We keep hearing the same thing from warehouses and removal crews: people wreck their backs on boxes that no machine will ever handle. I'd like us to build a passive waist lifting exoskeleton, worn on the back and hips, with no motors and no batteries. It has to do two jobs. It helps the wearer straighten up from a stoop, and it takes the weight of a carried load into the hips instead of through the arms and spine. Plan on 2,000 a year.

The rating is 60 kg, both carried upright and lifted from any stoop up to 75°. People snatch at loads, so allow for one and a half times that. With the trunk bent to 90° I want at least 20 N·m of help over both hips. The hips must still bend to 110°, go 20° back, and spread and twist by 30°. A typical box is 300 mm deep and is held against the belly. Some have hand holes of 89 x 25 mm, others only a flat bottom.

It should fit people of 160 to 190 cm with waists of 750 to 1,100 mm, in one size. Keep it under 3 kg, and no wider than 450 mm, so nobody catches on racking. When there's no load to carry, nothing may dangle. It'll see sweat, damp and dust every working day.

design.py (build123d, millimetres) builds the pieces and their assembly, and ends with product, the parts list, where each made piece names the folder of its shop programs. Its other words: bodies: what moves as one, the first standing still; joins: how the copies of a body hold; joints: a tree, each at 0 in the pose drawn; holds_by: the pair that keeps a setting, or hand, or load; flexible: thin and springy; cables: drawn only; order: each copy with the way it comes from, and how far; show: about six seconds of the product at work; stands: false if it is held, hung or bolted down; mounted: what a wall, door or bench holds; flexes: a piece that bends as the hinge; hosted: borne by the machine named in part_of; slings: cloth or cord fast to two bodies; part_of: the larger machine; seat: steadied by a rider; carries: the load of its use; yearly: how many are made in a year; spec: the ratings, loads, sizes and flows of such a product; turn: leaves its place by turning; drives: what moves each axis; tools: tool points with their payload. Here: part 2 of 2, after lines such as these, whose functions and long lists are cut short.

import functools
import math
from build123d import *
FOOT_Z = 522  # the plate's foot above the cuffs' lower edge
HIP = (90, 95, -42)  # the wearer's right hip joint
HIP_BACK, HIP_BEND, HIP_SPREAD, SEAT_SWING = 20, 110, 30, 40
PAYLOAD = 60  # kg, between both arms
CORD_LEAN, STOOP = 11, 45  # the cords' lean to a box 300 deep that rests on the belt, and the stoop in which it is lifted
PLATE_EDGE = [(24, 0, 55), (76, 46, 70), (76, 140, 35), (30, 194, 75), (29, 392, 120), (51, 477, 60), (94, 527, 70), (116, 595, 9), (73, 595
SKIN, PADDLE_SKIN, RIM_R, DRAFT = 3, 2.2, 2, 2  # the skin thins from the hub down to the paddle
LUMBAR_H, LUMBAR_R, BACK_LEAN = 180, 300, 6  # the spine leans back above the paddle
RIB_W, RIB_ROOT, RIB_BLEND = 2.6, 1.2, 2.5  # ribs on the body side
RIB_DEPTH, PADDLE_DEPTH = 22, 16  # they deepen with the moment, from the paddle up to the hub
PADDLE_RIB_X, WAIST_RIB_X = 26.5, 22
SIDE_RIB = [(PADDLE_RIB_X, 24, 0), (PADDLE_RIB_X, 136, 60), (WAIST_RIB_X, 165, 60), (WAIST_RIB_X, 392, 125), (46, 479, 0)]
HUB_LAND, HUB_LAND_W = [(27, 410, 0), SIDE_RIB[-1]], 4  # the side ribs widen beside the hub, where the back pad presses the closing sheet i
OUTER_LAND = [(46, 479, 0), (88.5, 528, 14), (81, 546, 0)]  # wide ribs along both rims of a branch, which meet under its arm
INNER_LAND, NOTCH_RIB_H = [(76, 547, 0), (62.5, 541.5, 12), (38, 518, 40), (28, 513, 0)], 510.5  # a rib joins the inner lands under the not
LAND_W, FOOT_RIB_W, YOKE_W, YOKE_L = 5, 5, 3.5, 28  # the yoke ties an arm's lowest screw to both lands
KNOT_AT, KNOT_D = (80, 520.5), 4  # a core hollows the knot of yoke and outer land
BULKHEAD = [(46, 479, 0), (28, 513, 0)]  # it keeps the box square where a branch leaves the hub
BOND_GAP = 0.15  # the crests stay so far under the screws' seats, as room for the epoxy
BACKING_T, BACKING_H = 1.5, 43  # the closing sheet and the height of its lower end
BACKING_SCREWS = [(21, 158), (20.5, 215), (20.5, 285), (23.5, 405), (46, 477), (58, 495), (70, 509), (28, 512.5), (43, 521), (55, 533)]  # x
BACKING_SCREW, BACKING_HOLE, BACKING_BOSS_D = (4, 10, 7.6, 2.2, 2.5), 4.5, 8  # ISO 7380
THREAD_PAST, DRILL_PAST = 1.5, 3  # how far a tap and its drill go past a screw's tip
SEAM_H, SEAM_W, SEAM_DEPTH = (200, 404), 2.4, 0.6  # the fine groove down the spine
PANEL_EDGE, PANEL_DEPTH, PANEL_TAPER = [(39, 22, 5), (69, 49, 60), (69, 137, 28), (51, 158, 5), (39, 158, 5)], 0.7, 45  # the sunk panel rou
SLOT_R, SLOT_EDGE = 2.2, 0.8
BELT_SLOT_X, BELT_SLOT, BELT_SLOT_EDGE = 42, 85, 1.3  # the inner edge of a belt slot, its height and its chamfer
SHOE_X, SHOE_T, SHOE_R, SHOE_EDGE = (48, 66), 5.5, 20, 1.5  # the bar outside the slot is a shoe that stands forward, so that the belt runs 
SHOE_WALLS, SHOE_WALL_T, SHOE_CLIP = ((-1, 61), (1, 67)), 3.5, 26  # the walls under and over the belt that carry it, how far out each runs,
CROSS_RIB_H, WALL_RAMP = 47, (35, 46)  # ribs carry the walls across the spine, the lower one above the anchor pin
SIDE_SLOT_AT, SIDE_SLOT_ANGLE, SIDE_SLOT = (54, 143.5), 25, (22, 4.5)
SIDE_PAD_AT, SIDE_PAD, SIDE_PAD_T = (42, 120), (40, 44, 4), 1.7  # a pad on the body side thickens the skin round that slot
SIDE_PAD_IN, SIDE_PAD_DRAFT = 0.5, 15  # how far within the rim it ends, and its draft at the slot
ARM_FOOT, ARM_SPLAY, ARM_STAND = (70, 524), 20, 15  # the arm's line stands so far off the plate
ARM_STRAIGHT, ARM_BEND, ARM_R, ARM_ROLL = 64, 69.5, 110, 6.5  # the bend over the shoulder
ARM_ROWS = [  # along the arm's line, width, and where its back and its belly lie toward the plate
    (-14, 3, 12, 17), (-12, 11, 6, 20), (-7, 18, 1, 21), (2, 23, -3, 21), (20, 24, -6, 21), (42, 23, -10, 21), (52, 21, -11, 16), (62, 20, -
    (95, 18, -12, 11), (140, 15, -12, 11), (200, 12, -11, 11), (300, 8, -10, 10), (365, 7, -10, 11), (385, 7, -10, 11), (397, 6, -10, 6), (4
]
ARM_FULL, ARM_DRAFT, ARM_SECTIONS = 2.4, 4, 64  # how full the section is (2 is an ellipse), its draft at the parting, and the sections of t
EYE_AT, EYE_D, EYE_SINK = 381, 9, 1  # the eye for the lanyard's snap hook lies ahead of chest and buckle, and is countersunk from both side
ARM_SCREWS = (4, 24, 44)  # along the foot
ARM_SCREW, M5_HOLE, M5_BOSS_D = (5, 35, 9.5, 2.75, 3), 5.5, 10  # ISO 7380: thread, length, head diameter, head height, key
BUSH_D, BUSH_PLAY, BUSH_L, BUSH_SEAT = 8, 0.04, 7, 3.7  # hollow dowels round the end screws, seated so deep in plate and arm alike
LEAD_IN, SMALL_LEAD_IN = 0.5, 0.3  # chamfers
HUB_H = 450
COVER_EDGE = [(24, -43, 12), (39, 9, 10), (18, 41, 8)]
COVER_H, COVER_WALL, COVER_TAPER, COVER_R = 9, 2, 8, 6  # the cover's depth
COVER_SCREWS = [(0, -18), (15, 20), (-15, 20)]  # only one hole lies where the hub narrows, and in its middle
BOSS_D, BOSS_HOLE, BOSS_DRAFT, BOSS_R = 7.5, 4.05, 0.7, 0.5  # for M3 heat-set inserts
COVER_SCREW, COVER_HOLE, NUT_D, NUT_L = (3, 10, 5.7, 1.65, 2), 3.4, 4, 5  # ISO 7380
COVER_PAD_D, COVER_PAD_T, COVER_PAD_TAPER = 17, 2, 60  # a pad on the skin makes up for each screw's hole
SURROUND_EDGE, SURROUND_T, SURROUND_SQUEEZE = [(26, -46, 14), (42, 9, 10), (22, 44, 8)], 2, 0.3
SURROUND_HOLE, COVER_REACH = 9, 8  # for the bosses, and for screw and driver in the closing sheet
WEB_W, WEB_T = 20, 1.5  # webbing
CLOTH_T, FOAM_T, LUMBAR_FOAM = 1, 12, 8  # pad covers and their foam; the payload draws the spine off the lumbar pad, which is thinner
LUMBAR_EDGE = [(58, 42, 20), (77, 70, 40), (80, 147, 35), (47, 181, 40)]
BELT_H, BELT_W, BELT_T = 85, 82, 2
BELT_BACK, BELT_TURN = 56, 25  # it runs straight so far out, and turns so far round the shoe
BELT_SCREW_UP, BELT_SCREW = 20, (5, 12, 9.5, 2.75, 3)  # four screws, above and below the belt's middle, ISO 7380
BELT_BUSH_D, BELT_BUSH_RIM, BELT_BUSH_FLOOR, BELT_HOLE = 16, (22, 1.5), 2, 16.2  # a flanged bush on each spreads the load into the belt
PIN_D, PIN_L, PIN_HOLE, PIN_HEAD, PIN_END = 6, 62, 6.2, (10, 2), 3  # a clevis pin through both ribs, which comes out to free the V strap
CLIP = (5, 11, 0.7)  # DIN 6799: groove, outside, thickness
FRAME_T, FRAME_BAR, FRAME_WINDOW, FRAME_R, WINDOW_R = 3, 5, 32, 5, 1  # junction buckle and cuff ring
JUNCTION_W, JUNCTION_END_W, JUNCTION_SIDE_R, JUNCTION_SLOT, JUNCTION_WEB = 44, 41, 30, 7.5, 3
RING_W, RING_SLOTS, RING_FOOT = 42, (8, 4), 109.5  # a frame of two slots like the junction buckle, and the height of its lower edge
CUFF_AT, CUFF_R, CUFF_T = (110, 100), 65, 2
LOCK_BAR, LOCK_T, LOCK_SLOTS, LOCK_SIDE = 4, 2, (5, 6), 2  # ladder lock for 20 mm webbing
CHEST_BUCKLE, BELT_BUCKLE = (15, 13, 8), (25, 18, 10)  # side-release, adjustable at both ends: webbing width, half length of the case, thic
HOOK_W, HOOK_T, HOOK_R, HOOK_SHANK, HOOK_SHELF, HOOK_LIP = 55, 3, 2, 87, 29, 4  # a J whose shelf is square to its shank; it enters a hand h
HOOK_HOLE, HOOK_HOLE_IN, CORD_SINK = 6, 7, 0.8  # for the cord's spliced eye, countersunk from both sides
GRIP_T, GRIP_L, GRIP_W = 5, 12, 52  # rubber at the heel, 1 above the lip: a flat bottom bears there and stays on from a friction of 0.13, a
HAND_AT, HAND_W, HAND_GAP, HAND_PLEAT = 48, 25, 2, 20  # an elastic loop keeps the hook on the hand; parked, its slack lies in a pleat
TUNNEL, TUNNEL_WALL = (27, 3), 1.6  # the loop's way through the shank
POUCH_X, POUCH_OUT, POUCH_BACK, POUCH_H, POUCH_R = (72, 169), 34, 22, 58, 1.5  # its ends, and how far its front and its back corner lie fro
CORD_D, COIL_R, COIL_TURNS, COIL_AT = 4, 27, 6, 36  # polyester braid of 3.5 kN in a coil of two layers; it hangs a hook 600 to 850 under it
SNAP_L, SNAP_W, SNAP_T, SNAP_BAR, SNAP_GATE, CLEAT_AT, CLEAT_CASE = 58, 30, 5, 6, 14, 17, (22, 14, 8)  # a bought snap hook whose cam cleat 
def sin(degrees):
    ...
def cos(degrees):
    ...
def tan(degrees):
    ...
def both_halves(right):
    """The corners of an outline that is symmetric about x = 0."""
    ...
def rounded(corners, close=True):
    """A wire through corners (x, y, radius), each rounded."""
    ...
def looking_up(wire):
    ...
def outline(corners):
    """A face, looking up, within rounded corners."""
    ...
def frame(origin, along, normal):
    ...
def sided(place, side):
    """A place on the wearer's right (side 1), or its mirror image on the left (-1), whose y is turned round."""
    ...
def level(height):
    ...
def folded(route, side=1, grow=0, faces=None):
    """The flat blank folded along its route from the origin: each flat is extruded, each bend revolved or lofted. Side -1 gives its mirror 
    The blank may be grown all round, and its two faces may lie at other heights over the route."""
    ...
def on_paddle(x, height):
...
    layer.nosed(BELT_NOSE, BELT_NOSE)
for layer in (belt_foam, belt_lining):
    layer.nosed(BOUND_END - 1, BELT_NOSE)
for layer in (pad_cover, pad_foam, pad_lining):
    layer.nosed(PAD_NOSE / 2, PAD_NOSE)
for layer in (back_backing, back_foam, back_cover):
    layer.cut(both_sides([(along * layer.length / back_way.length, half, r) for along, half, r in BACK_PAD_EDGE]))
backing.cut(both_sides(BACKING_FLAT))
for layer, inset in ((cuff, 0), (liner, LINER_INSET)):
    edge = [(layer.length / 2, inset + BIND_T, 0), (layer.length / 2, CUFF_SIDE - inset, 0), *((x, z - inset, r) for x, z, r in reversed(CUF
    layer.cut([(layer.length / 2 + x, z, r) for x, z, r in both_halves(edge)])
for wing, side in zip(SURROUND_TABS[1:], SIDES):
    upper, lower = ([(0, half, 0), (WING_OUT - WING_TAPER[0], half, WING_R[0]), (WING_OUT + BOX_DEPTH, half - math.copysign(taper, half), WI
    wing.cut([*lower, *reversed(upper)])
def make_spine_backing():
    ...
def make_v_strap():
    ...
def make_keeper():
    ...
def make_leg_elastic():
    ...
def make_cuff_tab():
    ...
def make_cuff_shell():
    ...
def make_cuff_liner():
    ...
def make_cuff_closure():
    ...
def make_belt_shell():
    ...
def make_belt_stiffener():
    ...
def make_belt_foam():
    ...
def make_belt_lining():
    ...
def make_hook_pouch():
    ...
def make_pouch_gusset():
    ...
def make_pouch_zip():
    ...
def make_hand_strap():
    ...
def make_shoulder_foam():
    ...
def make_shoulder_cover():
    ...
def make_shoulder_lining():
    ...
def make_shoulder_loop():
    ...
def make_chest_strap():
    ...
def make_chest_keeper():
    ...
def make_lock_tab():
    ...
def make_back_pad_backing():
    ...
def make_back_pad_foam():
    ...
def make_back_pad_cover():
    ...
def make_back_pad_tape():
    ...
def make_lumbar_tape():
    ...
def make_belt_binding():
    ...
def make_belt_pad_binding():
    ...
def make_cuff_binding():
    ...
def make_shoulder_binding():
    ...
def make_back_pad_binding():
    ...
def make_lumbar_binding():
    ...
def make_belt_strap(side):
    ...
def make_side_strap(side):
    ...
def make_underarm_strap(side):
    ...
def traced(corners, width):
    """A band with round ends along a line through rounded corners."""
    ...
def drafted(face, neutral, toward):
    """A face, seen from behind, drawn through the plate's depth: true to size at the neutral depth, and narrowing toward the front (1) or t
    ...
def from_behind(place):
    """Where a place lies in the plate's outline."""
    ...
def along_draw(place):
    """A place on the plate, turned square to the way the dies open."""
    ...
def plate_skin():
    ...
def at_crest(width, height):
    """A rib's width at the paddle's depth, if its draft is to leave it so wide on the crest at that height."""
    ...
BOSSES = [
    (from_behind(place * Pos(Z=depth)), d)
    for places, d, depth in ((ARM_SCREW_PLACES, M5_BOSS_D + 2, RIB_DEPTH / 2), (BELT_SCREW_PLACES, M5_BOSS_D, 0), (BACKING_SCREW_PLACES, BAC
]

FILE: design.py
def plate_ribs():
    """Two ribs up the spine, lands beside the hub and round the branches and the notch, two cross ribs that rise into the shoes' walls, and a boss for each screw."""
    under_arm = [arm_foot(1) * Pos(0, along, -RIB_DEPTH / 2) for along in ARM_SCREWS]
    wall = BELT_SLOT / 2 + SHOE_WALL_T / 2 - LEAD_IN
    with BuildSketch() as net:
        add(traced(SIDE_RIB, RIB_W))
        add(traced(HUB_LAND, at_crest(HUB_LAND_W, HUB_H)))
        add([traced(line, at_crest(LAND_W, ARM_FOOT[1])) for line in (OUTER_LAND, INNER_LAND)])
        add(traced([(0, NOTCH_RIB_H, 0), (INNER_LAND[-1][0] - 10, NOTCH_RIB_H, 30), INNER_LAND[-1]], at_crest(RIB_W, NOTCH_RIB_H)))
        add(traced([(*from_behind(place), 0) for place in under_arm[1:]], at_crest(FOOT_RIB_W, ARM_FOOT[1])))
        add(traced([(*from_behind(under_arm[0] * Pos(X=side * YOKE_L / 2)), 0) for side in SIDES], at_crest(YOKE_W, ARM_FOOT[1])))
        add(traced(BULKHEAD, at_crest(RIB_W, BULKHEAD[0][1])))
        add(traced([(0, CROSS_RIB_H, 0), (PADDLE_RIB_X, CROSS_RIB_H, 0)], RIB_W))
        add(traced([(0, BELT_H + wall, 0), (PADDLE_RIB_X, BELT_H + wall, 0)], RIB_W))
        for up, reach in SHOE_WALLS:
            root = [(PADDLE_RIB_X, CROSS_RIB_H, 0), (WALL_RAMP[0], BELT_H - wall, 8)] if up < 0 else [(PADDLE_RIB_X, BELT_H + wall, 0)]
            add(traced([*root, (reach, BELT_H + up * wall, 0)], SHOE_WALL_T + 2 * tan(DRAFT) * (SHOE_FRONT - PADDLE_DEPTH)))
        for (x, height), d in BOSSES:
            with Locations((x, height)):
                Circle(at_crest(d, height) / 2)
        split(bisect_by=Plane.YZ)
        mirror(about=Plane.YZ)
    rim = net.face().outer_wire().offset_2d(RIB_BLEND).offset_2d(-RIB_BLEND)
    cells = [wire.offset_2d(-RIB_BLEND).offset_2d(RIB_BLEND) for wire in net.face().inner_wires()]
    with BuildPart() as height:
        with BuildSketch(level(BELT_H)):
            Polygon((WALL_RAMP[0], PADDLE_SKIN), (PLATE_EDGE[1][0], PADDLE_SKIN), (PLATE_EDGE[1][0], SHOE_FRONT), (WALL_RAMP[1], SHOE_FRONT), (WALL_RAMP[0], PADDLE_DEPTH - BOND_GAP), align=None)
            mirror(about=Plane.YZ)
        extrude(amount=BELT_SLOT, both=True)
        add(slab(spine_curve(PADDLE_DEPTH - BOND_GAP, RIB_DEPTH - BOND_GAP) + spine_curve(PADDLE_SKIN - 1, SKIN - 1)[::-1]))
    with BuildPart() as ribs:
        add(drafted(looking_up(rim), PADDLE_DEPTH, 1))
        add([drafted(looking_up(cell), PADDLE_DEPTH, -1) for cell in cells], mode=Mode.SUBTRACT)
        add(height.part, mode=Mode.INTERSECT)
    return ribs.part


def belt_way_out():
    """The room behind both shoes: each belt slot is open from the skin's rear face to its shoe, and out to the rim."""
    reach = PLATE_EDGE[1][0] + 2 * RIM_R
    with BuildPart() as room:
        with BuildSketch(Plane(on_paddle((BELT_SLOT_X + reach) / 2, BELT_H)).offset(-SHOE_FRONT - 1)):
            RectangleRounded(reach - BELT_SLOT_X, BELT_SLOT, SLOT_R)
        extrude(amount=SHOE_FRONT + 1 - BELT_SLOT_EDGE, taper=-DRAFT)
        extrude(room.faces().sort_by(Axis.Y)[0], 2 * BELT_SLOT_EDGE, taper=-PANEL_TAPER)
        mirror(about=Plane.YZ)
    return room.part


def plate_shoes():
    """The bars that the belt turns round, crowned to its bend; their ends flare into the walls."""
    (inner, outer), half, flare = SHOE_X, BELT_SLOT / 2 + SMALL_LEAD_IN, RIB_ROOT + 0.2
    knee = BELT_BACK + SHOE_R * tan(BELT_TURN / 2)
    toe, foot, rim = SHOE_REAR + (outer - knee) * tan(BELT_TURN), BELT_H - half - 2, PLATE_EDGE[1][0]
    with BuildPart() as shoes:
        with BuildSketch(level(BELT_H)):
            add(outline([(inner, SHOE_FRONT, 0), (inner + SHOE_T * tan(DRAFT), SHOE_REAR, SHOE_EDGE), (knee, SHOE_REAR, SHOE_R), (outer, toe, SHOE_EDGE), (outer + (SHOE_FRONT - toe) * tan(DRAFT), SHOE_FRONT, 0)]))
        extrude(amount=half, both=True)
        with Locations(*(((inner + outer) / 2, SHOE_FRONT, BELT_H + up * (half + 0.5)) for up in SIDES)):
            Box(outer - inner + 2 * flare, SHOE_T + flare, 1, align=(Align.CENTER, Align.MAX, Align.CENTER))
        roots = shoes.edges().filter_by(Plane.XY).filter_by_position(Axis.Z, BELT_H - half - 0.1, BELT_H + half + 0.1)
        fillet(roots.filter_by_position(Axis.X, inner - 0.1, outer + 0.2).filter_by_position(Axis.Y, SHOE_REAR - 0.1, SHOE_FRONT - 0.1), RIB_ROOT)
        with BuildSketch(Plane(on_paddle(0, 0)).offset(-SHOE_FRONT)):
            Polygon((SHOE_WALLS[0][1] - 1, foot), (rim, foot), (rim, foot + SHOE_CLIP), align=None)
        extrude(amount=2 * SHOE_T, taper=-DRAFT, mode=Mode.SUBTRACT)
        mirror(about=Plane.YZ)
    return shoes.part


def plate_side_pads():
    """The pads round the underarm straps' slots, on which the shoes' upper walls stand."""
    face = Plane(on_paddle(0, 0)).offset(-PADDLE_SKIN)
    with BuildPart() as pads:
        with BuildSketch(face):
            add(outline(both_halves(PLATE_EDGE)))
            offset(amount=-SIDE_PAD_IN)
            with Locations(SIDE_PAD_AT):
                RectangleRounded(*SIDE_PAD, align=Align.MIN, mode=Mode.INTERSECT)
        extrude(amount=-SIDE_PAD_T, taper=PANEL_TAPER)
        with BuildSketch(face):
            with Locations(SIDE_SLOT_AT):
                RectangleRounded(*SIDE_SLOT, SLOT_R, rotation=SIDE_SLOT_ANGLE - 90)
            offset(amount=SMALL_LEAD_IN)
        extrude(amount=-SIDE_PAD_T, taper=-SIDE_PAD_DRAFT, mode=Mode.SUBTRACT)
        mirror(about=Plane.YZ)
    return pads.part


@functools.cache
def plate_casting():
    with BuildPart() as casting:
        add(plate_skin())
        add(plate_side_pads())
        add(plate_ribs())
        fillet(casting.edges(Select.NEW), RIB_ROOT)
        add(belt_way_out(), mode=Mode.SUBTRACT)
        add(plate_shoes())
        for place in COVER_SCREW_PLACES:
            with BuildSketch(place * Rot(X=180) * Pos(Z=SKIN - LEAD_IN)):
                Circle(COVER_PAD_D / 2)
            extrude(amount=COVER_PAD_T + LEAD_IN, taper=COVER_PAD_TAPER)
        for at, d in BOSSES:
            with Locations(on_crest(*at)):
                Cone(d / 2 - LEAD_IN, d / 2 - LEAD_IN + 2 * BOND_GAP, 2 * BOND_GAP, align=UPWARD)
        for side in SIDES:
            with BuildSketch(along_draw(on_crest(side * KNOT_AT[0], KNOT_AT[1])) * Pos(Z=RIB_DEPTH - SKIN - 1)):
                Circle(KNOT_D / 2)
            extrude(amount=-RIB_DEPTH, taper=-DRAFT, mode=Mode.SUBTRACT)
        _, lumbar, chest, top = spine_curve(0, 0, high=SEAM_H[1])
        seam = Plane.YZ * rounded([(lumbar[0] - (SEAM_H[0] - lumbar[1]) * tan(BACK_LEAN), SEAM_H[0], 0), chest, top], close=False)
        with BuildSketch(Plane(seam @ 0, x_dir=(1, 0, 0), z_dir=seam % 0)):
            Polygon((-SEAM_W, -SEAM_DEPTH), (SEAM_W, -SEAM_DEPTH), (0, SEAM_DEPTH), align=None)
        sweep(path=seam, mode=Mode.SUBTRACT)
    return casting.part


UPWARD, COVER_SEAT = (Align.CENTER, Align.CENTER, Align.MIN), SKIN + COVER_PAD_T
BACKING_THREAD, BELT_THREAD, ARM_THREAD = BACKING_SCREW[1] - BACKING_T, BELT_SCREW[1] - BACKING_T - BELT_BUSH_FLOOR, ARM_SCREW[1] - BOX_DEPTH


def make_spine_plate():
    with BuildPart() as plate:
        add(plate_casting())
        for places, d, depth in (
            (ARM_SCREW_PLACES, M5_HOLE, RIB_DEPTH),
            ([place * Pos(Z=-BUSH_SEAT) for place in BUSH_PLACES], BUSH_D, BUSH_SEAT),
            ([place * Pos(Z=-COVER_SEAT) for place in COVER_SCREW_PLACES], COVER_HOLE, COVER_SEAT),
            (BACKING_SCREW_PLACES, BACKING_SCREW[0], BACKING_THREAD + DRILL_PAST),
            (BELT_SCREW_PLACES, BELT_SCREW[0], BELT_THREAD + DRILL_PAST),
            ([PIN_PLACE], PIN_HOLE, PIN_L),
        ):
            with Locations(*places):
                Cylinder(d / 2, depth, align=UPWARD, mode=Mode.SUBTRACT)
    return plate.part


def evenly(rows, count):
    """So many rows at even steps, closer where the sizes change fast, on curves that pass through the given rows and never overshoot them."""
    steps = [math.hypot(b[0] - a[0], 3 * max(abs(v - u) for u, v in zip(a[1:], b[1:]))) for a, b in zip(rows, rows[1:])]
    rates = [[(v - u) / h for u, v in zip(a, b)] for a, b, h in zip(rows, rows[1:], steps)]
    slopes = [rates[0], *([2 * p * q / (p + q) if p * q > 0 else 0 for p, q in zip(a, b)] for a, b in zip(rates, rates[1:])), rates[-1]]
    for i in range(count):
        run, k = i * sum(steps) / (count - 1), 0
        while k < len(steps) - 1 and run > steps[k]:
            run, k = run - steps[k], k + 1
        t, h = run / steps[k], steps[k]
        yield [(1 + 2 * t) * (1 - t) ** 2 * a + t * (1 - t) ** 2 * h * p + t * t * (3 - 2 * t) * b + t * t * (t - 1) * h * q for a, b, p, q in zip(rows[k], rows[k + 1], slopes[k], slopes[k + 1])]


def arm_section(along, width, back, belly):
    """A full oval whose two halves lean in from the parting."""
    middle, half = (back + belly) / 2, (belly - back) / 2
    lean = width / 2 * tan(ARM_DRAFT)
    oval = [(x, y) for turn in range(0, 181, 30) for reach in [(abs(sin(turn)) ** ARM_FULL + abs(cos(turn)) ** ARM_FULL) ** (-1 / ARM_FULL)] for x, y in [(reach * sin(turn), reach * cos(turn))]]
    halves = [Edge.make_spline([Vector(side * x * width / 2, middle + y * (half - lean * x)) for x, y in oval], [Vector(way * side * width / 4, -lean / 2) for way in SIDES], parameters=[k * math.pi / 3 for k in range(len(oval))], scale=False) for side in SIDES]
    return on_arm(along) * Face(Wire(halves))


@functools.cache
def arm_forging():
    """The same forging serves both sides."""
    with BuildPart() as forging:
        loft([arm_section(*row) for row in evenly(ARM_ROWS, ARM_SECTIONS)])
    return forging.part


def make_arm(side):
    sole = arm_sole(side)
    with BuildPart() as arm:
        add(arm_forging())
        with BuildSketch(sole * Pos(Y=ARM_SCREWS[1])):
            Rectangle(ARM_STRAIGHT, 1.5 * ARM_STRAIGHT)
        extrude(amount=-ARM_STAND, mode=Mode.SUBTRACT)
        for places, d, depth in ((ARM_SCREWS, ARM_SCREW[0], ARM_THREAD + DRILL_PAST), (ARM_SCREWS[::2], BUSH_D, BUSH_SEAT)):
            with Locations(*(sole * Pos(Y=along) for along in places)):
                Cylinder(d / 2, depth, align=UPWARD, mode=Mode.SUBTRACT)
        with Locations(EYE):
            Cylinder(EYE_D / 2, 2 * EYE_D, mode=Mode.SUBTRACT)
        with Locations(*EYE_MOUTHS):
            Cone(EYE_D / 2 - EYE_SINK, EYE_D / 2 + 3 * EYE_SINK, 4 * EYE_SINK, mode=Mode.SUBTRACT)
    return arm.part


def turned(corners):
    """A solid of revolution about z from corners (radius, z, corner radius)."""
    with BuildPart() as solid:
        with BuildSketch(Plane.XZ):
            add(outline(corners))
        revolve(axis=Axis.Z)
    return solid.part


BUSH_R = (BUSH_D - BUSH_PLAY) / 2
BELT_BUSH_L = BELT_INSIDE - PADDLE_BOX
BELT_BUSH_TOP, BELT_BUSH_BORE = BELT_BUSH_L + BELT_BUSH_RIM[1], BELT_SCREW[2] + 1


def make_plate_bush():
    with BuildPart() as bush:
        Cylinder(BUSH_R, BUSH_L)
        chamfer(bush.edges().filter_by(GeomType.CIRCLE), SMALL_LEAD_IN)
        Hole(M5_HOLE / 2)
    return bush.part


def make_belt_bush():
    with BuildPart() as bush:
        Cylinder(BELT_BUSH_D / 2, BELT_BUSH_L, align=UPWARD)
        with Locations(Pos(Z=BELT_BUSH_L)):
            Cylinder(BELT_BUSH_RIM[0] / 2, BELT_BUSH_RIM[1], align=UPWARD)
        ends = bush.edges().filter_by(GeomType.CIRCLE).sort_by(Axis.Z)
        chamfer([ends[0], ends[-1]], LEAD_IN)
        with Locations(Pos(Z=BELT_BUSH_TOP)):
            CounterBoreHole(M5_HOLE / 2, BELT_BUSH_BORE / 2, BELT_BUSH_TOP - BELT_BUSH_FLOOR)
    return bush.part


BOSS_DOWN = SURROUND_T - SURROUND_SQUEEZE
BOSS_L = BOSS_DOWN + COVER_H - COVER_WALL


def cover_body(inset=0):
    """The cover's outside, or with an inset the room within it."""
    with BuildPart() as body:
        with BuildSketch():
            add(outline(both_halves(COVER_EDGE)))
            if inset:
                offset(amount=-inset / cos(COVER_TAPER))
        extrude(amount=COVER_H - inset, taper=COVER_TAPER)
        fillet(body.faces().sort_by(Axis.Z)[-1].edges(), COVER_R - inset)
    return body.part


def make_hub_cover():
    with BuildPart() as cover:
        add(cover_body())
        add(cover_body(COVER_WALL), mode=Mode.SUBTRACT)
        with BuildSketch(Plane.XY.offset(COVER_H - COVER_WALL)):
            with Locations(*COVER_SCREWS):
                Circle(BOSS_D / 2)
        extrude(amount=-BOSS_L, taper=BOSS_DRAFT)
        with BuildSketch(Plane.XY.offset(-BOSS_DOWN)):
            with Locations(*COVER_SCREWS):
                Circle(BOSS_HOLE / 2)
        extrude(amount=BOSS_L, taper=BOSS_DRAFT, mode=Mode.SUBTRACT)
        roots = cover.edges().filter_by_position(Axis.Z, COVER_H - COVER_WALL - 0.01, COVER_H - COVER_WALL + 0.01)
        fillet([edge for edge in roots if edge.is_closed], BOSS_R)
    return cover.part


def make_hub_surround():
    with BuildPart() as surround:
        with BuildSketch():
            add(outline(both_halves(SURROUND_EDGE)))
        extrude(amount=SURROUND_T / 2, both=True)
        for tab in SURROUND_TABS:
            add(tab.start * folded(tab))
        with Locations(*COVER_SCREWS):
            Cylinder(SURROUND_HOLE / 2, 2 * SURROUND_T, mode=Mode.SUBTRACT)
    return surround.part

def make_lumbar_layer(thick):
    with BuildPart() as layer:
        with BuildSketch():
            add(outline(both_halves(LUMBAR_EDGE)))
        extrude(amount=thick)
    return layer.part


JUNCTION_WINDOWS = [(side * (JUNCTION_SLOT + JUNCTION_WEB) / 2, JUNCTION_SLOT) for side in SIDES]
JUNCTION_EDGE = both_halves([(JUNCTION_END_W / 2, -JUNCTION_L / 2, FRAME_R), (JUNCTION_W / 2, 0, JUNCTION_SIDE_R), (JUNCTION_END_W / 2, JUNCTION_L / 2, FRAME_R)])
RING_WINDOWS = [(side * (RING_L / 2 - FRAME_BAR - slot / 2), slot) for side, slot in zip((-1, 1), RING_SLOTS)]
RING_EDGE = both_halves([(RING_W / 2, side * RING_L / 2, FRAME_R) for side in (-1, 1)])


def strap_frame(edge, windows):
    with BuildPart() as part:
        with BuildSketch():
            add(outline(edge))
            for y, slot in windows:
                with Locations((0, y)):
                    RectangleRounded(FRAME_WINDOW, slot, WINDOW_R, mode=Mode.SUBTRACT)
        extrude(amount=FRAME_T / 2, both=True)
    return part.part


def make_junction_buckle():
    return strap_frame(JUNCTION_EDGE, JUNCTION_WINDOWS)


def make_cuff_ring():
    return strap_frame(RING_EDGE, RING_WINDOWS)


HOOK_EYE = Pos(HOOK_SHANK - HOOK_HOLE_IN, 0, HOOK_T / 2)
GRIP_PLACE = Pos(HOOK_T / 2, 0, HOOK_T + HOOK_R + GRIP_L / 2) * Rot(Y=90)  # the shank runs along x to the eye, the shelf along z


def hook_section():
    middle = HOOK_T / 2
    with BuildSketch() as section:
        add(traced([(HOOK_LIP, HOOK_SHELF, 0), (0, HOOK_SHELF, middle + 1), (0, middle, HOOK_R + middle), (HOOK_SHANK, middle, 0)], HOOK_T))
        reach = TUNNEL[0] / 2 + TUNNEL_WALL
        add(outline([(HAND_AT + side * x, z, r) for side in SIDES for x, z, r in [(reach + 3 * HOOK_T, middle, 0), (reach, TUNNEL_OUT, HOOK_T)][::side]]))
        with Locations((HAND_AT, HOOK_T - TUNNEL_WALL - TUNNEL[1] / 2)):
            RectangleRounded(*TUNNEL, 0.8, mode=Mode.SUBTRACT)
    return section.face()


def make_hand_hook():
    with BuildPart() as hook:
        with BuildSketch(Plane.XZ):
            add(hook_section())
        extrude(amount=HOOK_W / 2, both=True)
        with Locations(HOOK_EYE):
            Cylinder(HOOK_HOLE / 2, 2 * HOOK_T, mode=Mode.SUBTRACT)
        chamfer([edge for edge in hook.edges() if edge.is_closed], CORD_SINK)
    return hook.part


GRIP_EDGE = both_halves([(GRIP_L / 2, side * GRIP_W / 2, HOOK_R) for side in (-1, 1)])


def make_hook_grip():
    with BuildPart() as grip:
        with BuildSketch():
            add(outline(GRIP_EDGE))
        extrude(amount=GRIP_T)
    return grip.part


CLEAT = Pos(CLEAT_AT - CORD_D, 0, SNAP_T + CLEAT_CASE[2] / 2) * Rot(X=-90)  # the cord's way between cam and cheek
SNAP_PLACE = Pos(HOOK_T + GRIP_T + SNAP_W / 2, 0, HOOK_T + 2 * CORD_D) * Rot(Z=90)


def make_snap_hook():
    window = SNAP_L / 2 - SNAP_BAR / 2
    with BuildPart() as snap:
        with BuildSketch():
            SlotOverall(SNAP_L, SNAP_W)
            with Locations((-window / 2 + SNAP_BAR / 2, 0)):
                SlotOverall(window, SNAP_W - 2 * SNAP_BAR, mode=Mode.SUBTRACT)
        extrude(amount=SNAP_T)
        fillet(snap.edges().filter_by(Plane.XY), 1)
        with Locations((-SNAP_GATE / 2 - 2, (SNAP_W - SNAP_BAR) / 2, SNAP_T / 2)):
            Box(SNAP_GATE, SNAP_BAR + 2, SNAP_T, mode=Mode.SUBTRACT)
            Cylinder(1, SNAP_GATE + 4, rotation=(0, 90, 0))  # the sprung wire gate, shut
        with BuildSketch(Plane.XY.offset(SNAP_T)):
            with Locations((CLEAT_AT, 0)):
                SlotOverall(*CLEAT_CASE[:2])
        extrude(amount=CLEAT_CASE[2])
        with Locations(CLEAT):
            Cylinder(CORD_D / 2, 2 * SNAP_W, mode=Mode.SUBTRACT)
    return snap.part


def make_button_screw(thread, length, head_d, head_h, key):
    with BuildPart() as screw:
        with BuildSketch(Plane.XZ):
            with BuildLine():
                Polyline((0.2 * head_d, head_h), (0, head_h), (0, -length), (0.38 * thread, -length), (thread / 2, 0.12 * thread - length), (thread / 2, 0), (head_d / 2, 0), (head_d / 2, 0.15 * head_h))
                RadiusArc((0.2 * head_d, head_h), (head_d / 2, 0.15 * head_h), 0.45 * head_d)
            make_face()
        revolve(axis=Axis.Z)
        with BuildSketch(Plane.XY.offset(head_h)):
            RegularPolygon(key / 2, 6, major_radius=False)
        extrude(amount=-0.6 * head_h, mode=Mode.SUBTRACT)
    return screw.part


def make_heat_set_insert():
    return turned([(COVER_SCREW[0] / 2, 0, 0), (NUT_D / 2, 0, 0), (NUT_D / 2, -NUT_L, 0), (COVER_SCREW[0] / 2, -NUT_L, 0)])


def make_anchor_pin():
    with BuildPart() as pin:
        Cylinder(PIN_D / 2, PIN_L, align=UPWARD)
        chamfer(pin.edges().sort_by(Axis.Z)[-1], LEAD_IN)
        with Locations(Pos(Z=-PIN_HEAD[1])):
            Cylinder(PIN_HEAD[0] / 2, PIN_HEAD[1], align=UPWARD)
        with BuildSketch(Plane.XY.offset(PIN_L - PIN_END)):
            Circle(PIN_D)
            Circle(CLIP[0] / 2, mode=Mode.SUBTRACT)
        extrude(amount=-CLIP[2] - 0.05, mode=Mode.SUBTRACT)
    return pin.part


def make_pin_clip():
    groove, outside, thick = CLIP
    with BuildPart() as clip:
        with BuildSketch():
            Circle(outside / 2)
            Circle(groove / 2, mode=Mode.SUBTRACT)
            Rectangle(outside, 0.82 * groove, align=(Align.MIN, Align.CENTER), mode=Mode.SUBTRACT)
        extrude(amount=thick)
    return clip.part


def make_ladder_lock():
    with BuildPart() as lock:
        with BuildSketch(Plane.XY.offset(LOCK_LIFT)):
            with Locations((LOCK_L / 2, 0)):
                RectangleRounded(LOCK_L, WEB_W + 1 + 2 * LOCK_SIDE, 3)
            for start, slot in zip((LOCK_BAR, LOCK_MID + LOCK_BAR), LOCK_SLOTS):
                with Locations((start + slot / 2, 0)):
                    RectangleRounded(slot, WEB_W + 1, 0.5, mode=Mode.SUBTRACT)
        extrude(amount=LOCK_T)
        fillet(lock.edges().filter_by(Plane.XY), 0.4)
    return lock.part


def buckle_tail(size):
    """The bar that a side-release buckle's webbing turns round, and the outer bar that jams its tail."""
    web, half, _ = size
    with BuildPart() as tail:
        with BuildSketch():
            with Locations((half + LOCK_BAR, 0)):
                RectangleRounded(2 * LOCK_BAR + 2, web + 6, 2)
            with Locations((buckle_bar(size) - LOCK_BAR / 2, 0)):
                Rectangle(LOCK_BAR, web + 1, mode=Mode.SUBTRACT)
        extrude(amount=FRAME_T / 2, both=True)
        with BuildSketch(Plane.XY.offset(LOCK_LIFT - BAR_MID)):
            with Locations((buckle_bar(size) + LOCK_BAR + LOCK_SLOTS[1] / 2, 0)):
                RectangleRounded(LOCK_SLOTS[1] + 2 * LOCK_BAR, web + 6, 2)
                Rectangle(LOCK_SLOTS[1] + 2 * LOCK_BAR, web + 1, mode=Mode.SUBTRACT)
            with Locations((buckle_bar(size) + LOCK_SLOTS[1] + 1.5 * LOCK_BAR, 0)):
                Rectangle(LOCK_BAR, web + 1)
        extrude(amount=LOCK_T)
    return tail.part


def make_buckle_socket(size):
    web, half, thick = size
    with BuildPart() as socket:
        with Locations((2, 0)):
            Box(2 * half - 4, web + 7, thick)
        fillet(socket.edges().filter_by(Axis.X), 2)
        Box(2 * half - 4, web + 4, thick - 3, mode=Mode.SUBTRACT)
        with Locations(*((half / 4, side * (web / 2 + 3)) for side in SIDES)):
            Box(0.7 * half, 7, thick, mode=Mode.SUBTRACT)
        add(buckle_tail(size))
    return socket.part


def make_buckle_plug(size):
    web, half, thick = size
    with BuildPart() as plug:
        with Locations((2 - half, 0)):
            Box(4, web + 7, thick)
        fillet(plug.edges().filter_by(Axis.X), 2)
        with BuildSketch():
            Rectangle(2 * half - 6, web / 5)
            Polygon((3 - half, web / 2 - 1), (0.55 * half, web / 2 - 1), (0.55 * half, web / 2 + 1), (-half / 10, web / 2 + 3.5), (-half / 10, web / 2 + 1.5), (3 - half, web / 2 + 1.5), align=None)
            mirror(about=Plane.XZ)
        extrude(amount=thick / 2 - 1.7, both=True)
        add(Rot(Z=180) * buckle_tail(size))
    return plug.part


TRUNK = Pos(Z=FOOT_Z)
COVER_PLACE = HUB * Pos(Z=BOSS_DOWN)
CHEST_BUCKLE_PLACE = Pos(X=-CHEST_AT.X) * CHEST_WAY * Pos(Z=BAR_MID) * Rot(Z=180)
BELT_BUCKLE_PLACE = frame((0, BELT_FRONT.position.Y + BAR_MID, BELT_H), (1, 0, 0), (0, 1, 0))
GUSSET_PLACES = [GUSSET_PLACE, Pos(X=-2 * POUCH_X[0]) * GUSSET_PLACE * Rot(Y=180)]
CLIP_PLACE = PIN_PLACE * Pos(Z=PIN_L - PIN_END - CLIP[2]) * Rot(Z=-90)


def worn(place, side=1):
    """Where a piece lies in the product, on the wearer's right or left."""
    return TRUNK * sided(place, side)


def other_leg(place):
    """A cuff's piece, moved across to the left leg."""
    return TRUNK * Pos(X=-2 * CUFF_AT[0]) * place


def pair(place, piece):
    """The right copy of a piece, then the left."""
    return [worn(place, side) * piece for side in SIDES]


def upright_pair(place, piece):
    """A pair of a piece that is symmetric about its y axis."""
    return pair(place * Rot(Z=90), Rot(Z=-90) * piece)


def cord_way(side):
    """The parked hand cord: from its spliced eye in the hook, inward through the coil's two layers by turns, and through the cleat to its sewn stop."""
    splice = [HOOK_EYE * Pos(X=HOOK_HOLE_IN - 1) * Rot(Y=turn) * Pos(X=HOOK_HOLE_IN - 1) * Rot(Y=180) for turn in (-45, 45, 180, 270)]
    coil = [
        Pos(COIL_AT, 0, HOOK_T + CORD_D * ((turn + 1) // 2 % 2 + 0.5)) * Rot(Z=90 * quarter) * Pos(X=COIL_R - CORD_D * (turn // 2)) * Rot(X=-90)
        for turn in range(COIL_TURNS) for quarter in range(1, 5)
    ]
    cleat = [SNAP_PLACE * CLEAT * Pos(Z=along * CLEAT_CASE[1]) for along in (-0.5, 0, 0.9)]
    return [["trunk", list(plane.origin), list(plane.z_dir)] for plane in (Plane(worn(HOOK_PLACE * place, side)) for place in splice + coil + cleat)]


if __name__ == "__main__":
    bush, belt_bush, heat_set = make_plate_bush(), make_belt_bush(), make_heat_set_insert()
    arm_screw, backing_screw, belt_screw, cover_screw = (make_button_screw(*size) for size in (ARM_SCREW, BACKING_SCREW, BELT_SCREW, COVER_SCREW))
    lock, junction, ring, hook, grip, snap = make_ladder_lock(), make_junction_buckle(), make_cuff_ring(), make_hand_hook(), make_hook_grip(), make_snap_hook()
    gusset = make_pouch_gusset()
    lumbar_cover, shell, cuff_liner, cuff_binding, strap_keeper = make_lumbar_layer(CLOTH_T), make_cuff_shell(), make_cuff_liner(), make_cuff_binding(), make_keeper()
    assembly = Compound(children=[
        TRUNK * make_spine_plate(),  # Spine plate-1
        worn(backing.start) * make_spine_backing(),  # Spine backing-1
        *[TRUNK * place * Pos(Z=-BACKING_T) * Rot(X=180) * backing_screw for place in BACKING_SCREW_PLACES],  # Backing screw
        TRUNK * arm_place(1) * make_arm(1),  # Right arm-1
        TRUNK * arm_place(-1) * make_arm(-1),  # Left arm-1
        *[TRUNK * place * Pos(Z=BUSH_L / 2 - BUSH_SEAT) * bush for place in BUSH_PLACES],  # Plate bush
        *[TRUNK * place * Pos(Z=-BACKING_T) * Rot(X=180) * arm_screw for place in ARM_SCREW_PLACES],  # Arm screw
        TRUNK * SURROUND_PLACE * make_hub_surround(),  # Hub surround-1
        TRUNK * COVER_PLACE * make_hub_cover(),  # Hub cover-1
        *[TRUNK * place * Rot(X=180) * heat_set for place in COVER_SCREW_PLACES],  # Heat-set insert
        *[TRUNK * place * Pos(Z=-COVER_SEAT) * Rot(X=180) * cover_screw for place in COVER_SCREW_PLACES],  # Cover screw
        worn(back_tape.start) * make_back_pad_tape(),  # Back pad tape-1
        worn(back_backing.start) * make_back_pad_backing(),  # Back pad backing-1
        worn(back_foam.start) * make_back_pad_foam(),  # Back pad foam-1
        worn(back_cover.start) * make_back_pad_cover(),  # Back pad cover-1
        worn(back_foam.start) * make_back_pad_binding(),  # Back pad binding-1
        *pair(loop.start, make_shoulder_loop()),  # Shoulder loop
        *pair(pad_cover.start, make_shoulder_cover()),  # Shoulder cover
        *pair(pad_foam.start, make_shoulder_foam()),  # Shoulder foam
        *pair(pad_lining.start, make_shoulder_lining()),  # Shoulder lining
        *pair(pad_foam.start, make_shoulder_binding()),  # Shoulder binding
        *pair(lock_tab.start, make_lock_tab()),  # Lock tab
        worn(underarm.start) * make_underarm_strap(1),  # Right underarm strap-1
        worn(underarm.start, -1) * make_underarm_strap(-1),  # Left underarm strap-1
        *pair(chest_strap.start, make_chest_strap()),  # Chest strap
        *pair(chest_keeper.start, make_chest_keeper()),  # Chest keeper
        TRUNK * CHEST_BUCKLE_PLACE * make_buckle_socket(CHEST_BUCKLE),  # Chest buckle socket-1
        TRUNK * CHEST_BUCKLE_PLACE * make_buckle_plug(CHEST_BUCKLE),  # Chest buckle plug-1
        worn(belt.start) * make_belt_shell(),  # Belt shell-1
        worn(stiffener.start) * make_belt_stiffener(),  # Belt stiffener-1
        worn(belt.start) * make_belt_binding(),  # Belt binding-1
        *[TRUNK * place * Pos(Z=-BACKING_T) * Rot(X=180) * belt_bush for place in BELT_SCREW_PLACES],  # Belt bush
        *[TRUNK * place * Pos(Z=-BACKING_T - BELT_BUSH_FLOOR) * Rot(X=180) * belt_screw for place in BELT_SCREW_PLACES],  # Belt screw
        *pair(belt_foam.start, make_belt_foam()),  # Belt foam
        *pair(belt_lining.start, make_belt_lining()),  # Belt lining
        *pair(belt_foam.start, make_belt_pad_binding()),  # Belt pad binding
        worn(belt_strap.start) * make_belt_strap(1),  # Right belt strap-1
        worn(belt_strap.start, -1) * make_belt_strap(-1),  # Left belt strap-1
        TRUNK * BELT_BUCKLE_PLACE * make_buckle_socket(BELT_BUCKLE),  # Belt buckle socket-1
        TRUNK * BELT_BUCKLE_PLACE * make_buckle_plug(BELT_BUCKLE),  # Belt buckle plug-1
        *pair(lumbar_tape.start, make_lumbar_tape()),  # Lumbar tape
        *[TRUNK * LUMBAR_PLACE * Pos(Z=-deep) * lumbar_cover for deep in (0, LUMBAR_FOAM + CLOTH_T)],  # Lumbar cover
        TRUNK * LUMBAR_PLACE * Pos(Z=-LUMBAR_FOAM) * make_lumbar_layer(LUMBAR_FOAM),  # Lumbar foam-1
        TRUNK * lumbar.start * make_lumbar_binding(),  # Lumbar binding-1
        worn(v_strap.start) * make_v_strap(),  # V strap-1
        TRUNK * PIN_PLACE * make_anchor_pin(),  # Anchor pin-1
        TRUNK * CLIP_PLACE * make_pin_clip(),  # Pin clip-1
        *[worn(place, side) * lock for place in (ADJUSTER, PAD_LOCK) for side in SIDES],  # Ladder lock
        worn(side_strap.start) * make_side_strap(1),  # Right side strap-1
        worn(side_strap.start, -1) * make_side_strap(-1),  # Left side strap-1
        *pair(keeper.start, strap_keeper),  # Keeper
        *pair(TAIL_KEEPER, strap_keeper),  # Keeper
        *upright_pair(JUNCTION, junction),  # Junction buckle
        *pair(elastic.start, make_leg_elastic()),  # Leg elastic
        *upright_pair(RING, ring),  # Cuff ring
        *pair(cuff_tab.start, make_cuff_tab()),  # Cuff tab
        *[place * shell for place in (TRUNK * cuff.start, other_leg(cuff.start))],  # Cuff shell
        *[place * cuff_liner for place in (TRUNK * liner.start, other_leg(liner.start))],  # Cuff liner
        *[place * cuff_binding for place in (TRUNK * cuff.start, other_leg(cuff.start))],  # Cuff binding
        *pair(closure.start, make_cuff_closure()),  # Cuff closure
        *[worn(HOOK_PLACE, side) * hook for side in SIDES],  # Hand hook
        *pair(HOOK_PLACE * GRIP_PLACE, grip),  # Hook grip
        *pair(HOOK_PLACE * hand_strap.start, make_hand_strap()),  # Hand strap
        *pair(HOOK_PLACE * SNAP_PLACE, snap),  # Snap hook
        *pair(pouch.start, make_hook_pouch()),  # Hook pouch
        *[TRUNK * Pos(Z=up * (POUCH_H + CLOTH_T) / 2) * place * gusset for up in (-1, 1) for place in GUSSET_PLACES],  # Pouch gusset
        *pair(pouch_zip.start, make_pouch_zip()),  # Pouch zip
    ])

OLIVE, DRAB, PALE, BLACK, GREY = "#70735a fabric", "#45483b fabric", "#aeb2a2 fabric", "#2b2b2b fabric", "#5c5c5e fabric"
LEGS = (("right", "Right", 1, 1), ("left", "Left", 2, -1))  # name, title, number of the copy, side
BEHIND = Plane(HUB).z_dir


def made(material, finish, *names):
    return {name: {"folder": name.lower().replace(" ", "_"), "material": material, "finish": finish} for name in names}


def bought_buckle(name, size, material, finish, grams, rating=""):
    return {f"{name} {half}": {"bought": f"dual-adjust side-release buckle {size[0]} mm{rating}", "material": material, "finish": finish, "grams": grams / 2} for half in ("socket", "plug")}


def bought_binding(name, finish, grams):
    return {name: {"bought": "nylon binding tape, folded on and stitched", "material": "fabric", "finish": finish, "grams": grams}}


def put(copies, way, travel):
    return {"put": copies, "from": list(way), "travel": travel}


def laid(how, *copies):
    return [{"put": [copy], "in_place": how} for copy in copies]


def copies(name, count, first=1):
    return [f"{name}-{k}" for k in range(first, first + count)]


def point(place, side=1):
    return list(worn(place, side).position)


def way(place, side=1, sense=1):
    return list(Plane(worn(place, side)).z_dir * sense)


def screwed(name, places, step):
    """Screws from the body side, each with those that lie so many further on and point the same way."""
    return [put(copies(name, len(places))[k::step], way(places[k], sense=-1), 35) for k in range(step)]


def sewn(pairs):
    return [[first, second, "sew"] for first, *others in pairs for second in others]


FRONT = (0, 1, 0)
PULLS = [(PAYLOAD * 9.81 / cos(CORD_LEAN), [0, sin(CORD_LEAN), -cos(CORD_LEAN)]), (PAYLOAD * 9.81, [0, sin(STOOP), -cos(STOOP)])]  # on both eyes: carrying upright, and lifting from a stoop
CUFF_PIECES = ("Cuff shell", "Cuff liner", "Cuff binding", "Cuff closure", "Cuff tab", "Cuff ring")

product = {
    "name": "Passive waist lifting exoskeleton",
    "yearly": 2000,
    "part_of": "wearer",  # a person wears it; it is no part of a machine
    "pieces": {
        **made("aluminium A380", "#4a4a4c paint", "Spine plate"),
        **made("aluminium 6061-T6", "#4a4a4c paint", "Spine backing"),
        **made("aluminium 6061-T6", "#262626 paint", "Right arm", "Left arm", "Junction buckle", "Cuff ring", "Hand hook"),
        **made("aluminium 6061-T6", "aluminium", "Belt bush"),
        **made("stainless steel 303", "stainless steel", "Plate bush"),
        **made("ABS", "#b9bfae plastic", "Hub cover"),
        **made("rubber NR", "#70735a rubber", "Leg elastic"),
        **made("rubber NR", OLIVE, "Keeper", "Chest keeper", "Hand strap"),
        **made("rubber NR", "black rubber", "Hook grip"),
        **made("fabric", OLIVE, "Hub surround", "Back pad backing", "Back pad cover", "Shoulder loop", "Lock tab", "Right underarm strap", "Left underarm strap", "Chest strap", "V strap", "Right side strap", "Left side strap"),
        **made("fabric", OLIVE, "Hook pouch", "Pouch gusset"),
        **made("fabric", PALE, "Belt shell", "Cuff shell"),
        **made("fabric", BLACK, "Shoulder cover", "Shoulder lining", "Belt lining", "Lumbar cover", "Cuff closure", "Back pad tape", "Lumbar tape"),
        **made("fabric", GREY, "Cuff tab"),
        **made("fabric", DRAB, "Right belt strap", "Left belt strap"),
        **made("foam", "#2b2b2b foam", "Back pad foam", "Shoulder foam", "Belt foam", "Lumbar foam", "Cuff liner"),
        "Belt stiffener": {"folder": "belt_stiffener", "material": "PET", "finish": "black plastic", "flexible": True},
        **bought_binding("Belt binding", DRAB, 7),
        **bought_binding("Belt pad binding", BLACK, 4),
        **bought_binding("Cuff binding", DRAB, 4),
        **bought_binding("Shoulder binding", BLACK, 6),
        **bought_binding("Back pad binding", OLIVE, 5),
        **bought_binding("Lumbar binding", BLACK, 3),
        "Pouch zip": {"bought": f"coil zip no. 3, {pouch_zip.length:.0f} long", "material": "fabric", "finish": BLACK, "grams": 2},
        # The screws in aluminium are set with threadlocker; it would crack ABS, so the cover screws have a nylon patch and go in dry
        **{name: {"bought": f"ISO7380 M{size[0]}x{size[1]}", "finish": "stainless steel"} for name, size in (("Arm screw", ARM_SCREW), ("Backing screw", BACKING_SCREW), ("Belt screw", BELT_SCREW), ("Cover screw", COVER_SCREW))},
        "Heat-set insert": {"bought": "INSERT M3x5"},
        "Anchor pin": {"bought": f"grooved clevis pin {PIN_D} x {PIN_L}", "material": "stainless steel 303", "finish": "stainless steel", "grams": 15},
        "Pin clip": {"bought": f"DIN6799 {CLIP[0]}", "finish": "stainless steel"},
        "Ladder lock": {"bought": "ladder lock for 20 mm webbing", "material": "stainless steel 304", "finish": "stainless steel", "grams": 5},
        "Snap hook": {"bought": "snap hook with cam cleat for 3 to 5 mm cord, rated 125 kg", "material": "aluminium 7075-T6", "finish": "#262626 paint", "grams": 24},
        **bought_buckle("Chest buckle", CHEST_BUCKLE, "acetal (POM)", "black plastic", 5),
        **bought_buckle("Belt buckle", BELT_BUCKLE, "aluminium 6061-T6", "#262626 paint", 24, ", aluminium, rated 200 kg"),  # it closes the payload's path round the waist
    },
    "bodies": {
        "left thigh": [f"{name}-2" for name in CUFF_PIECES],
        "right thigh": [f"{name}-1" for name in CUFF_PIECES],
        "seat": ["V strap-1", "Right side strap-1", "Left side strap-1", *(f"{name}-{k}" for name in ("Ladder lock", "Keeper", "Junction buckle", "Leg elastic") for k in (1, 2))],
        "trunk": [
            *(f"{name}-1" for name in (
                "Spine plate", "Spine backing", "Right arm", "Left arm", "Hub surround", "Hub cover", "Back pad tape", "Back pad backing", "Back pad foam", "Back pad cover", "Back pad binding",
                "Right underarm strap", "Left underarm strap", "Chest buckle socket", "Chest buckle plug", "Belt shell", "Belt stiffener", "Belt binding", "Right belt strap", "Left belt strap",
                "Belt buckle socket", "Belt buckle plug", "Lumbar foam", "Lumbar binding", "Anchor pin", "Pin clip",
            )),
            *(f"{name}-{k}" for k in (1, 2) for name in (
                "Shoulder loop", "Shoulder cover", "Shoulder foam", "Shoulder lining", "Shoulder binding", "Lock tab", "Chest strap", "Chest keeper",
                "Belt foam", "Belt lining", "Belt pad binding", "Lumbar tape", "Lumbar cover", "Hand hook", "Hook grip", "Hand strap", "Snap hook", "Hook pouch", "Pouch zip",
            )),
            *copies("Backing screw", len(BACKING_SCREW_PLACES)), *copies("Pouch gusset", 4), *copies("Plate bush", 4), *copies("Arm screw", 6), *copies("Belt bush", 4), *copies("Belt screw", 4),
            *copies("Heat-set insert", 3), *copies("Cover screw", 3), *copies("Ladder lock", 2, 3), *copies("Keeper", 2, 3),
        ],
    },
    # Locks, rings and the plate's bars are captive in the loops of their tabs, straps and elastics.
    "joins": [
        ["Spine backing-1", "Spine plate-1", "glue"],  # toughened epoxy in the gap over the bare crests, between the screws
        *([copy, "Hub cover-1", "press"] for copy in copies("Heat-set insert", 3)),
        ["Back pad tape-1", "Spine backing-1", "glue"], *([copy, "Spine plate-1", "glue"] for copy in copies("Lumbar tape", 2)), ["Hub surround-1", "Spine backing-1", "glue"],
        ["Back pad backing-1", "Back pad tape-1", "linked"], *(["Lumbar cover-1", copy, "linked"] for copy in copies("Lumbar tape", 2)),  # hooks in loops: the pads peel off
        ["Back pad foam-1", "Back pad backing-1", "glue"], ["Back pad cover-1", "Back pad foam-1", "glue"],
        ["Belt stiffener-1", "Belt shell-1", "glue"], *([copy, "Lumbar foam-1", "glue"] for copy in copies("Lumbar cover", 2)),
        *sewn([("Back pad binding-1", "Back pad backing-1", "Back pad cover-1"), ("Belt binding-1", "Belt shell-1"), ("Lumbar binding-1", *copies("Lumbar cover", 2))]),
        ["V strap-1", "Anchor pin-1", "tie"],
        *(join for _, title, k, _ in LEGS for join in (
            *sewn([[f"{name}-{k}" for name in seam] for seam in (
                ("Shoulder loop", "Shoulder cover", "Shoulder lining"), ("Shoulder binding", "Shoulder cover", "Shoulder lining"), ("Shoulder cover", "Lock tab", "Chest strap"),
                ("Belt pad binding", "Belt lining"), ("Cuff shell", "Cuff tab", "Cuff binding", "Cuff closure"),  # a closure's short end is sewn and its long end hooks on
            )]),
            *([f"{name}-{k}", f"{other}-{k}", "glue"] for name, other in (("Shoulder cover", "Shoulder foam"), ("Shoulder lining", "Shoulder foam"), ("Belt lining", "Belt foam"), ("Cuff liner", "Cuff shell"), ("Hook grip", "Hand hook"))),
            [f"{title} underarm strap-1", f"Ladder lock-{k + 2}", "tie"], [f"Chest strap-{k}", f"Chest buckle {('socket', 'plug')[k - 1]}-1", "tie"],
            [f"Belt foam-{k}", "Belt stiffener-1", "glue"],
            [f"{title} belt strap-1", "Belt shell-1", "sew"], [f"{title} belt strap-1", f"Belt buckle {('socket', 'plug')[k - 1]}-1", "tie"],
            ["V strap-1", f"Ladder lock-{k}", "tie"], [f"{title} side strap-1", f"Ladder lock-{k}", "tie"], [f"{title} side strap-1", f"Belt lining-{k}", "sew"],  # stitched through all the belt's layers
            [f"{title} side strap-1", f"Junction buckle-{k}", "tie"], [f"Hook pouch-{k}", f"{title} belt strap-1", "sew"],
            [f"Keeper-{k}", f"{title} side strap-1", "tie"], [f"Keeper-{k + 2}", f"{title} underarm strap-1", "tie"], [f"Chest keeper-{k}", f"Chest strap-{k}", "tie"],
            *sewn([(f"Hook pouch-{k}", f"Pouch gusset-{k}", f"Pouch gusset-{k + 2}", f"Pouch zip-{k}"), (f"Pouch zip-{k}", f"Pouch gusset-{k + 2}")]),  # the upper gusset is the lid, sewn along its back and zipped round the rest
            [f"Hand strap-{k}", f"Hand hook-{k}", "tie"],
            *([f"{name}-{k}", f"Pouch gusset-{k}", "rests"] for name in ("Hand strap", "Snap hook")),  # a parked lanyard lies on the floor of its shut pouch
        )),
    ],

    # Turn is a hip's bend, tilt and lean are its spread and twist. The left leg stands, so the trunk stoops over it.
    # The seat straps have no hinge: the buttocks bend them about the plate's foot
    "joints": [
        {"name": "left hip", "type": "ball", "on": "left thigh", "moves": "trunk", "at": point(Pos(HIP), -1), "axis": [-1, 0, 0], "range": {"turn": [-HIP_BACK, HIP_BEND], "tilt": [-HIP_SPREAD, HIP_SPREAD], "lean": [-HIP_SPREAD, HIP_SPREAD]}, "hosted": True, "holds_by": "hand"},
        {"name": "right hip", "type": "ball", "on": "trunk", "moves": "right thigh", "at": point(Pos(HIP)), "axis": [1, 0, 0], "range": {"turn": [-HIP_BACK, HIP_BEND], "tilt": [-HIP_SPREAD, HIP_SPREAD], "lean": [-HIP_SPREAD, HIP_SPREAD]}, "hosted": True, "holds_by": "hand"},
        {"name": "seat straps", "type": "hinge", "on": "trunk", "moves": "seat", "at": point(Pos(0, -WEB_T, 0)), "axis": [1, 0, 0], "range": [0, SEAT_SWING], "flexes": "V strap-1", "holds_by": "hand"},
    ],
    # The leg elastics fold like slings when slack, and stretch when taut
    "slings": [["V strap-1", "trunk", "seat"], *([f"{title} side strap-1", "trunk", "seat"] for _, title, _, _ in LEGS), *([f"Leg elastic-{k}", "seat", f"{name} thigh"] for name, _, k, _ in LEGS)],
    # No rail, motor, board or sensor: the wearer's stoop charges the elastics, and the only lines are the hand cords.
    "drives": [],
    "cables": [{"d": CORD_D, "finish": "black fabric", "through": cord_way(side)} for side in SIDES],
    # Cloth is sewn up away from the frame, and then slipped, threaded or pressed on; underarm straps and elastics are joined round their closed bars, clear of the metal.
    "order": [
        {"put": ["Spine plate-1"]},
        put(["Spine backing-1"], FRONT, 40),
        *screwed("Backing screw", BACKING_SCREW_PLACES, len(BACKING_SCREWS)),
        put(["Chest buckle socket-1", "Chest buckle plug-1"], FRONT, 30),
        *(step for name, title, k, side in LEGS for step in (
            {"group": f"{name} shoulder pad", "steps": [
                {"put": [f"Shoulder lining-{k}"]},
                *(put([f"Shoulder {layer}-{k}"], (0, 1, 0.5), 60) for layer in ("foam", "cover")),
                *laid("wound", f"Shoulder binding-{k}", f"Shoulder loop-{k}"),
                *laid("threaded", f"Chest strap-{k}", f"Chest keeper-{k}", f"Lock tab-{k}"),
            ]},
            put([f"Ladder lock-{k + 2}"], FRONT, 20),
            *laid("threaded", f"@{name} shoulder pad", f"{title} underarm strap-1", f"Keeper-{k + 2}"),  # the pad's loop goes through the slit of its bar
        )),
        put(copies("Plate bush", 4), BEHIND, 20),
        put(["Right arm-1", "Left arm-1"], BEHIND, 20),
        *screwed("Arm screw", ARM_SCREW_PLACES, 1),
        *laid("wound", "Hub surround-1"),
        {"group": "cover", "steps": [{"put": ["Hub cover-1"]}, put(copies("Heat-set insert", 3), -BEHIND, 10)]},
        put(["@cover"], BEHIND, 20),
        *screwed("Cover screw", COVER_SCREW_PLACES, 1),
        {"group": "belt", "steps": [
            {"put": ["Belt shell-1"]},
            put(["Belt stiffener-1"], (0, 0, 1), BELT_W + 5),
            *(put(copies(name, 2), (0, 0, 1), BELT_W + 5) for name in ("Belt foam", "Belt lining")),
            *laid("wound", "Belt binding-1", *copies("Belt pad binding", 2)),
            *laid("threaded", "Right belt strap-1", "Left belt strap-1", "Right side strap-1", "Left side strap-1"),
            *laid("wound", *copies("Keeper", 2), *copies("Hook pouch", 2)),
            put(copies("Pouch gusset", 2), (0, 0, -1), 20),
        ]},
        put(["Belt buckle socket-1", "Belt buckle plug-1"], FRONT, 30),
        put(copies("Junction buckle", 2), (0, -1, 0), 20),
        put(copies("Ladder lock", 2), (0, -1, 0), 20),
        *laid("threaded", "@belt"),
        put(copies("Belt bush", 4), FRONT, 20),
        *screwed("Belt screw", BELT_SCREW_PLACES, 1),
        *laid("threaded", "V strap-1"),
        put(["Anchor pin-1"], (-1, 0, 0), PIN_L + 5),
        put(["Pin clip-1"], -Plane(CLIP_PLACE).x_dir, 15),
        put(["Back pad tape-1"], FRONT, 20),
        {"group": "back pad", "steps": [{"put": ["Back pad backing-1"]}, put(["Back pad foam-1"], FRONT, 40), put(["Back pad cover-1"], FRONT, 40), *laid("wound", "Back pad binding-1")]},
        put(["@back pad"], FRONT, 50),
        put(copies("Lumbar tape", 2), FRONT, 20),
        {"group": "lumbar pad", "steps": [{"put": ["Lumbar cover-1"]}, put(["Lumbar foam-1"], FRONT, 20), put(["Lumbar cover-2"], FRONT, 20), *laid("wound", "Lumbar binding-1")]},
        put(["@lumbar pad"], FRONT, 30),
        *(step for name, title, k, side in LEGS for step in (
            {"group": f"{name} cuff", "steps": [
                {"put": [f"Cuff shell-{k}"]}, put([f"Cuff liner-{k}"], (0, 0, 1), 120), put([f"Cuff closure-{k}"], (0, 0, -1), 80), *laid("wound", f"Cuff binding-{k}"),
                put([f"Cuff ring-{k}"], (0, -1, 0), 20), *laid("threaded", f"Cuff tab-{k}"),
            ]},
            put([f"@{name} cuff"], (0, -1, 0), 50),
            *laid("threaded", f"Leg elastic-{k}"),
            {"group": f"{name} hook", "steps": [{"put": [f"Hand hook-{k}"]}, put([f"Hook grip-{k}"], way(HOOK_PLACE * GRIP_PLACE, side), 10), *laid("threaded", f"Hand strap-{k}")]},
            *(put([copy], (0, 0, 1), POUCH_H + 5) for copy in (f"@{name} hook", f"Snap hook-{k}", f"Pouch gusset-{k + 2}")),  # the lid comes sewn on with its zip, and is shut last
            *laid("wound", f"Pouch zip-{k}"),
        )),
    ],
    "show": [
        {"move": {"left hip.turn": 75, "right hip.turn": 75, "seat straps": 26}, "seconds": 2},
        {"move": {"left hip.turn": 0, "right hip.turn": 0, "seat straps": 0}, "seconds": 1.5},
        {"move": {"right hip.turn": 35, "seat straps": 6}, "seconds": 0.8},
        {"move": {"right hip.turn": 0, "right hip.tilt": 15, "left hip.tilt": 8, "seat straps": 0}, "seconds": 0.8},
        {"move": {"right hip.tilt": 0, "left hip.tilt": 0, "right hip.lean": 15, "left hip.lean": 8}, "seconds": 0.8},
    ],
    "tools": [{"on": f"{title} arm-1", "at": list((TRUNK * arm_place(side) * EYE).position), "payload_kg": PAYLOAD / 2} for _, title, _, side in LEGS],
    "carries": [{"on": ["Right arm-1", "Left arm-1"], "newtons": round(newtons), "way": pull} for newtons, pull in PULLS],  # with each lanyard's snap hook clipped into its eye
    "stands": False,
    "mounted": ["Belt shell-1"],  # the wearer carries it by belt, pads and cuffs
    "spec": {
        "grams": 2340,
        "size": [358, None, 1225],
        "loads": [{"on": f"{title} arm-1", "newtons": round(newtons / 2), "way": pull, "at": list((TRUNK * arm_place(side) * EYE).position)} for newtons, pull in PULLS for _, title, _, side in LEGS],
    },
}
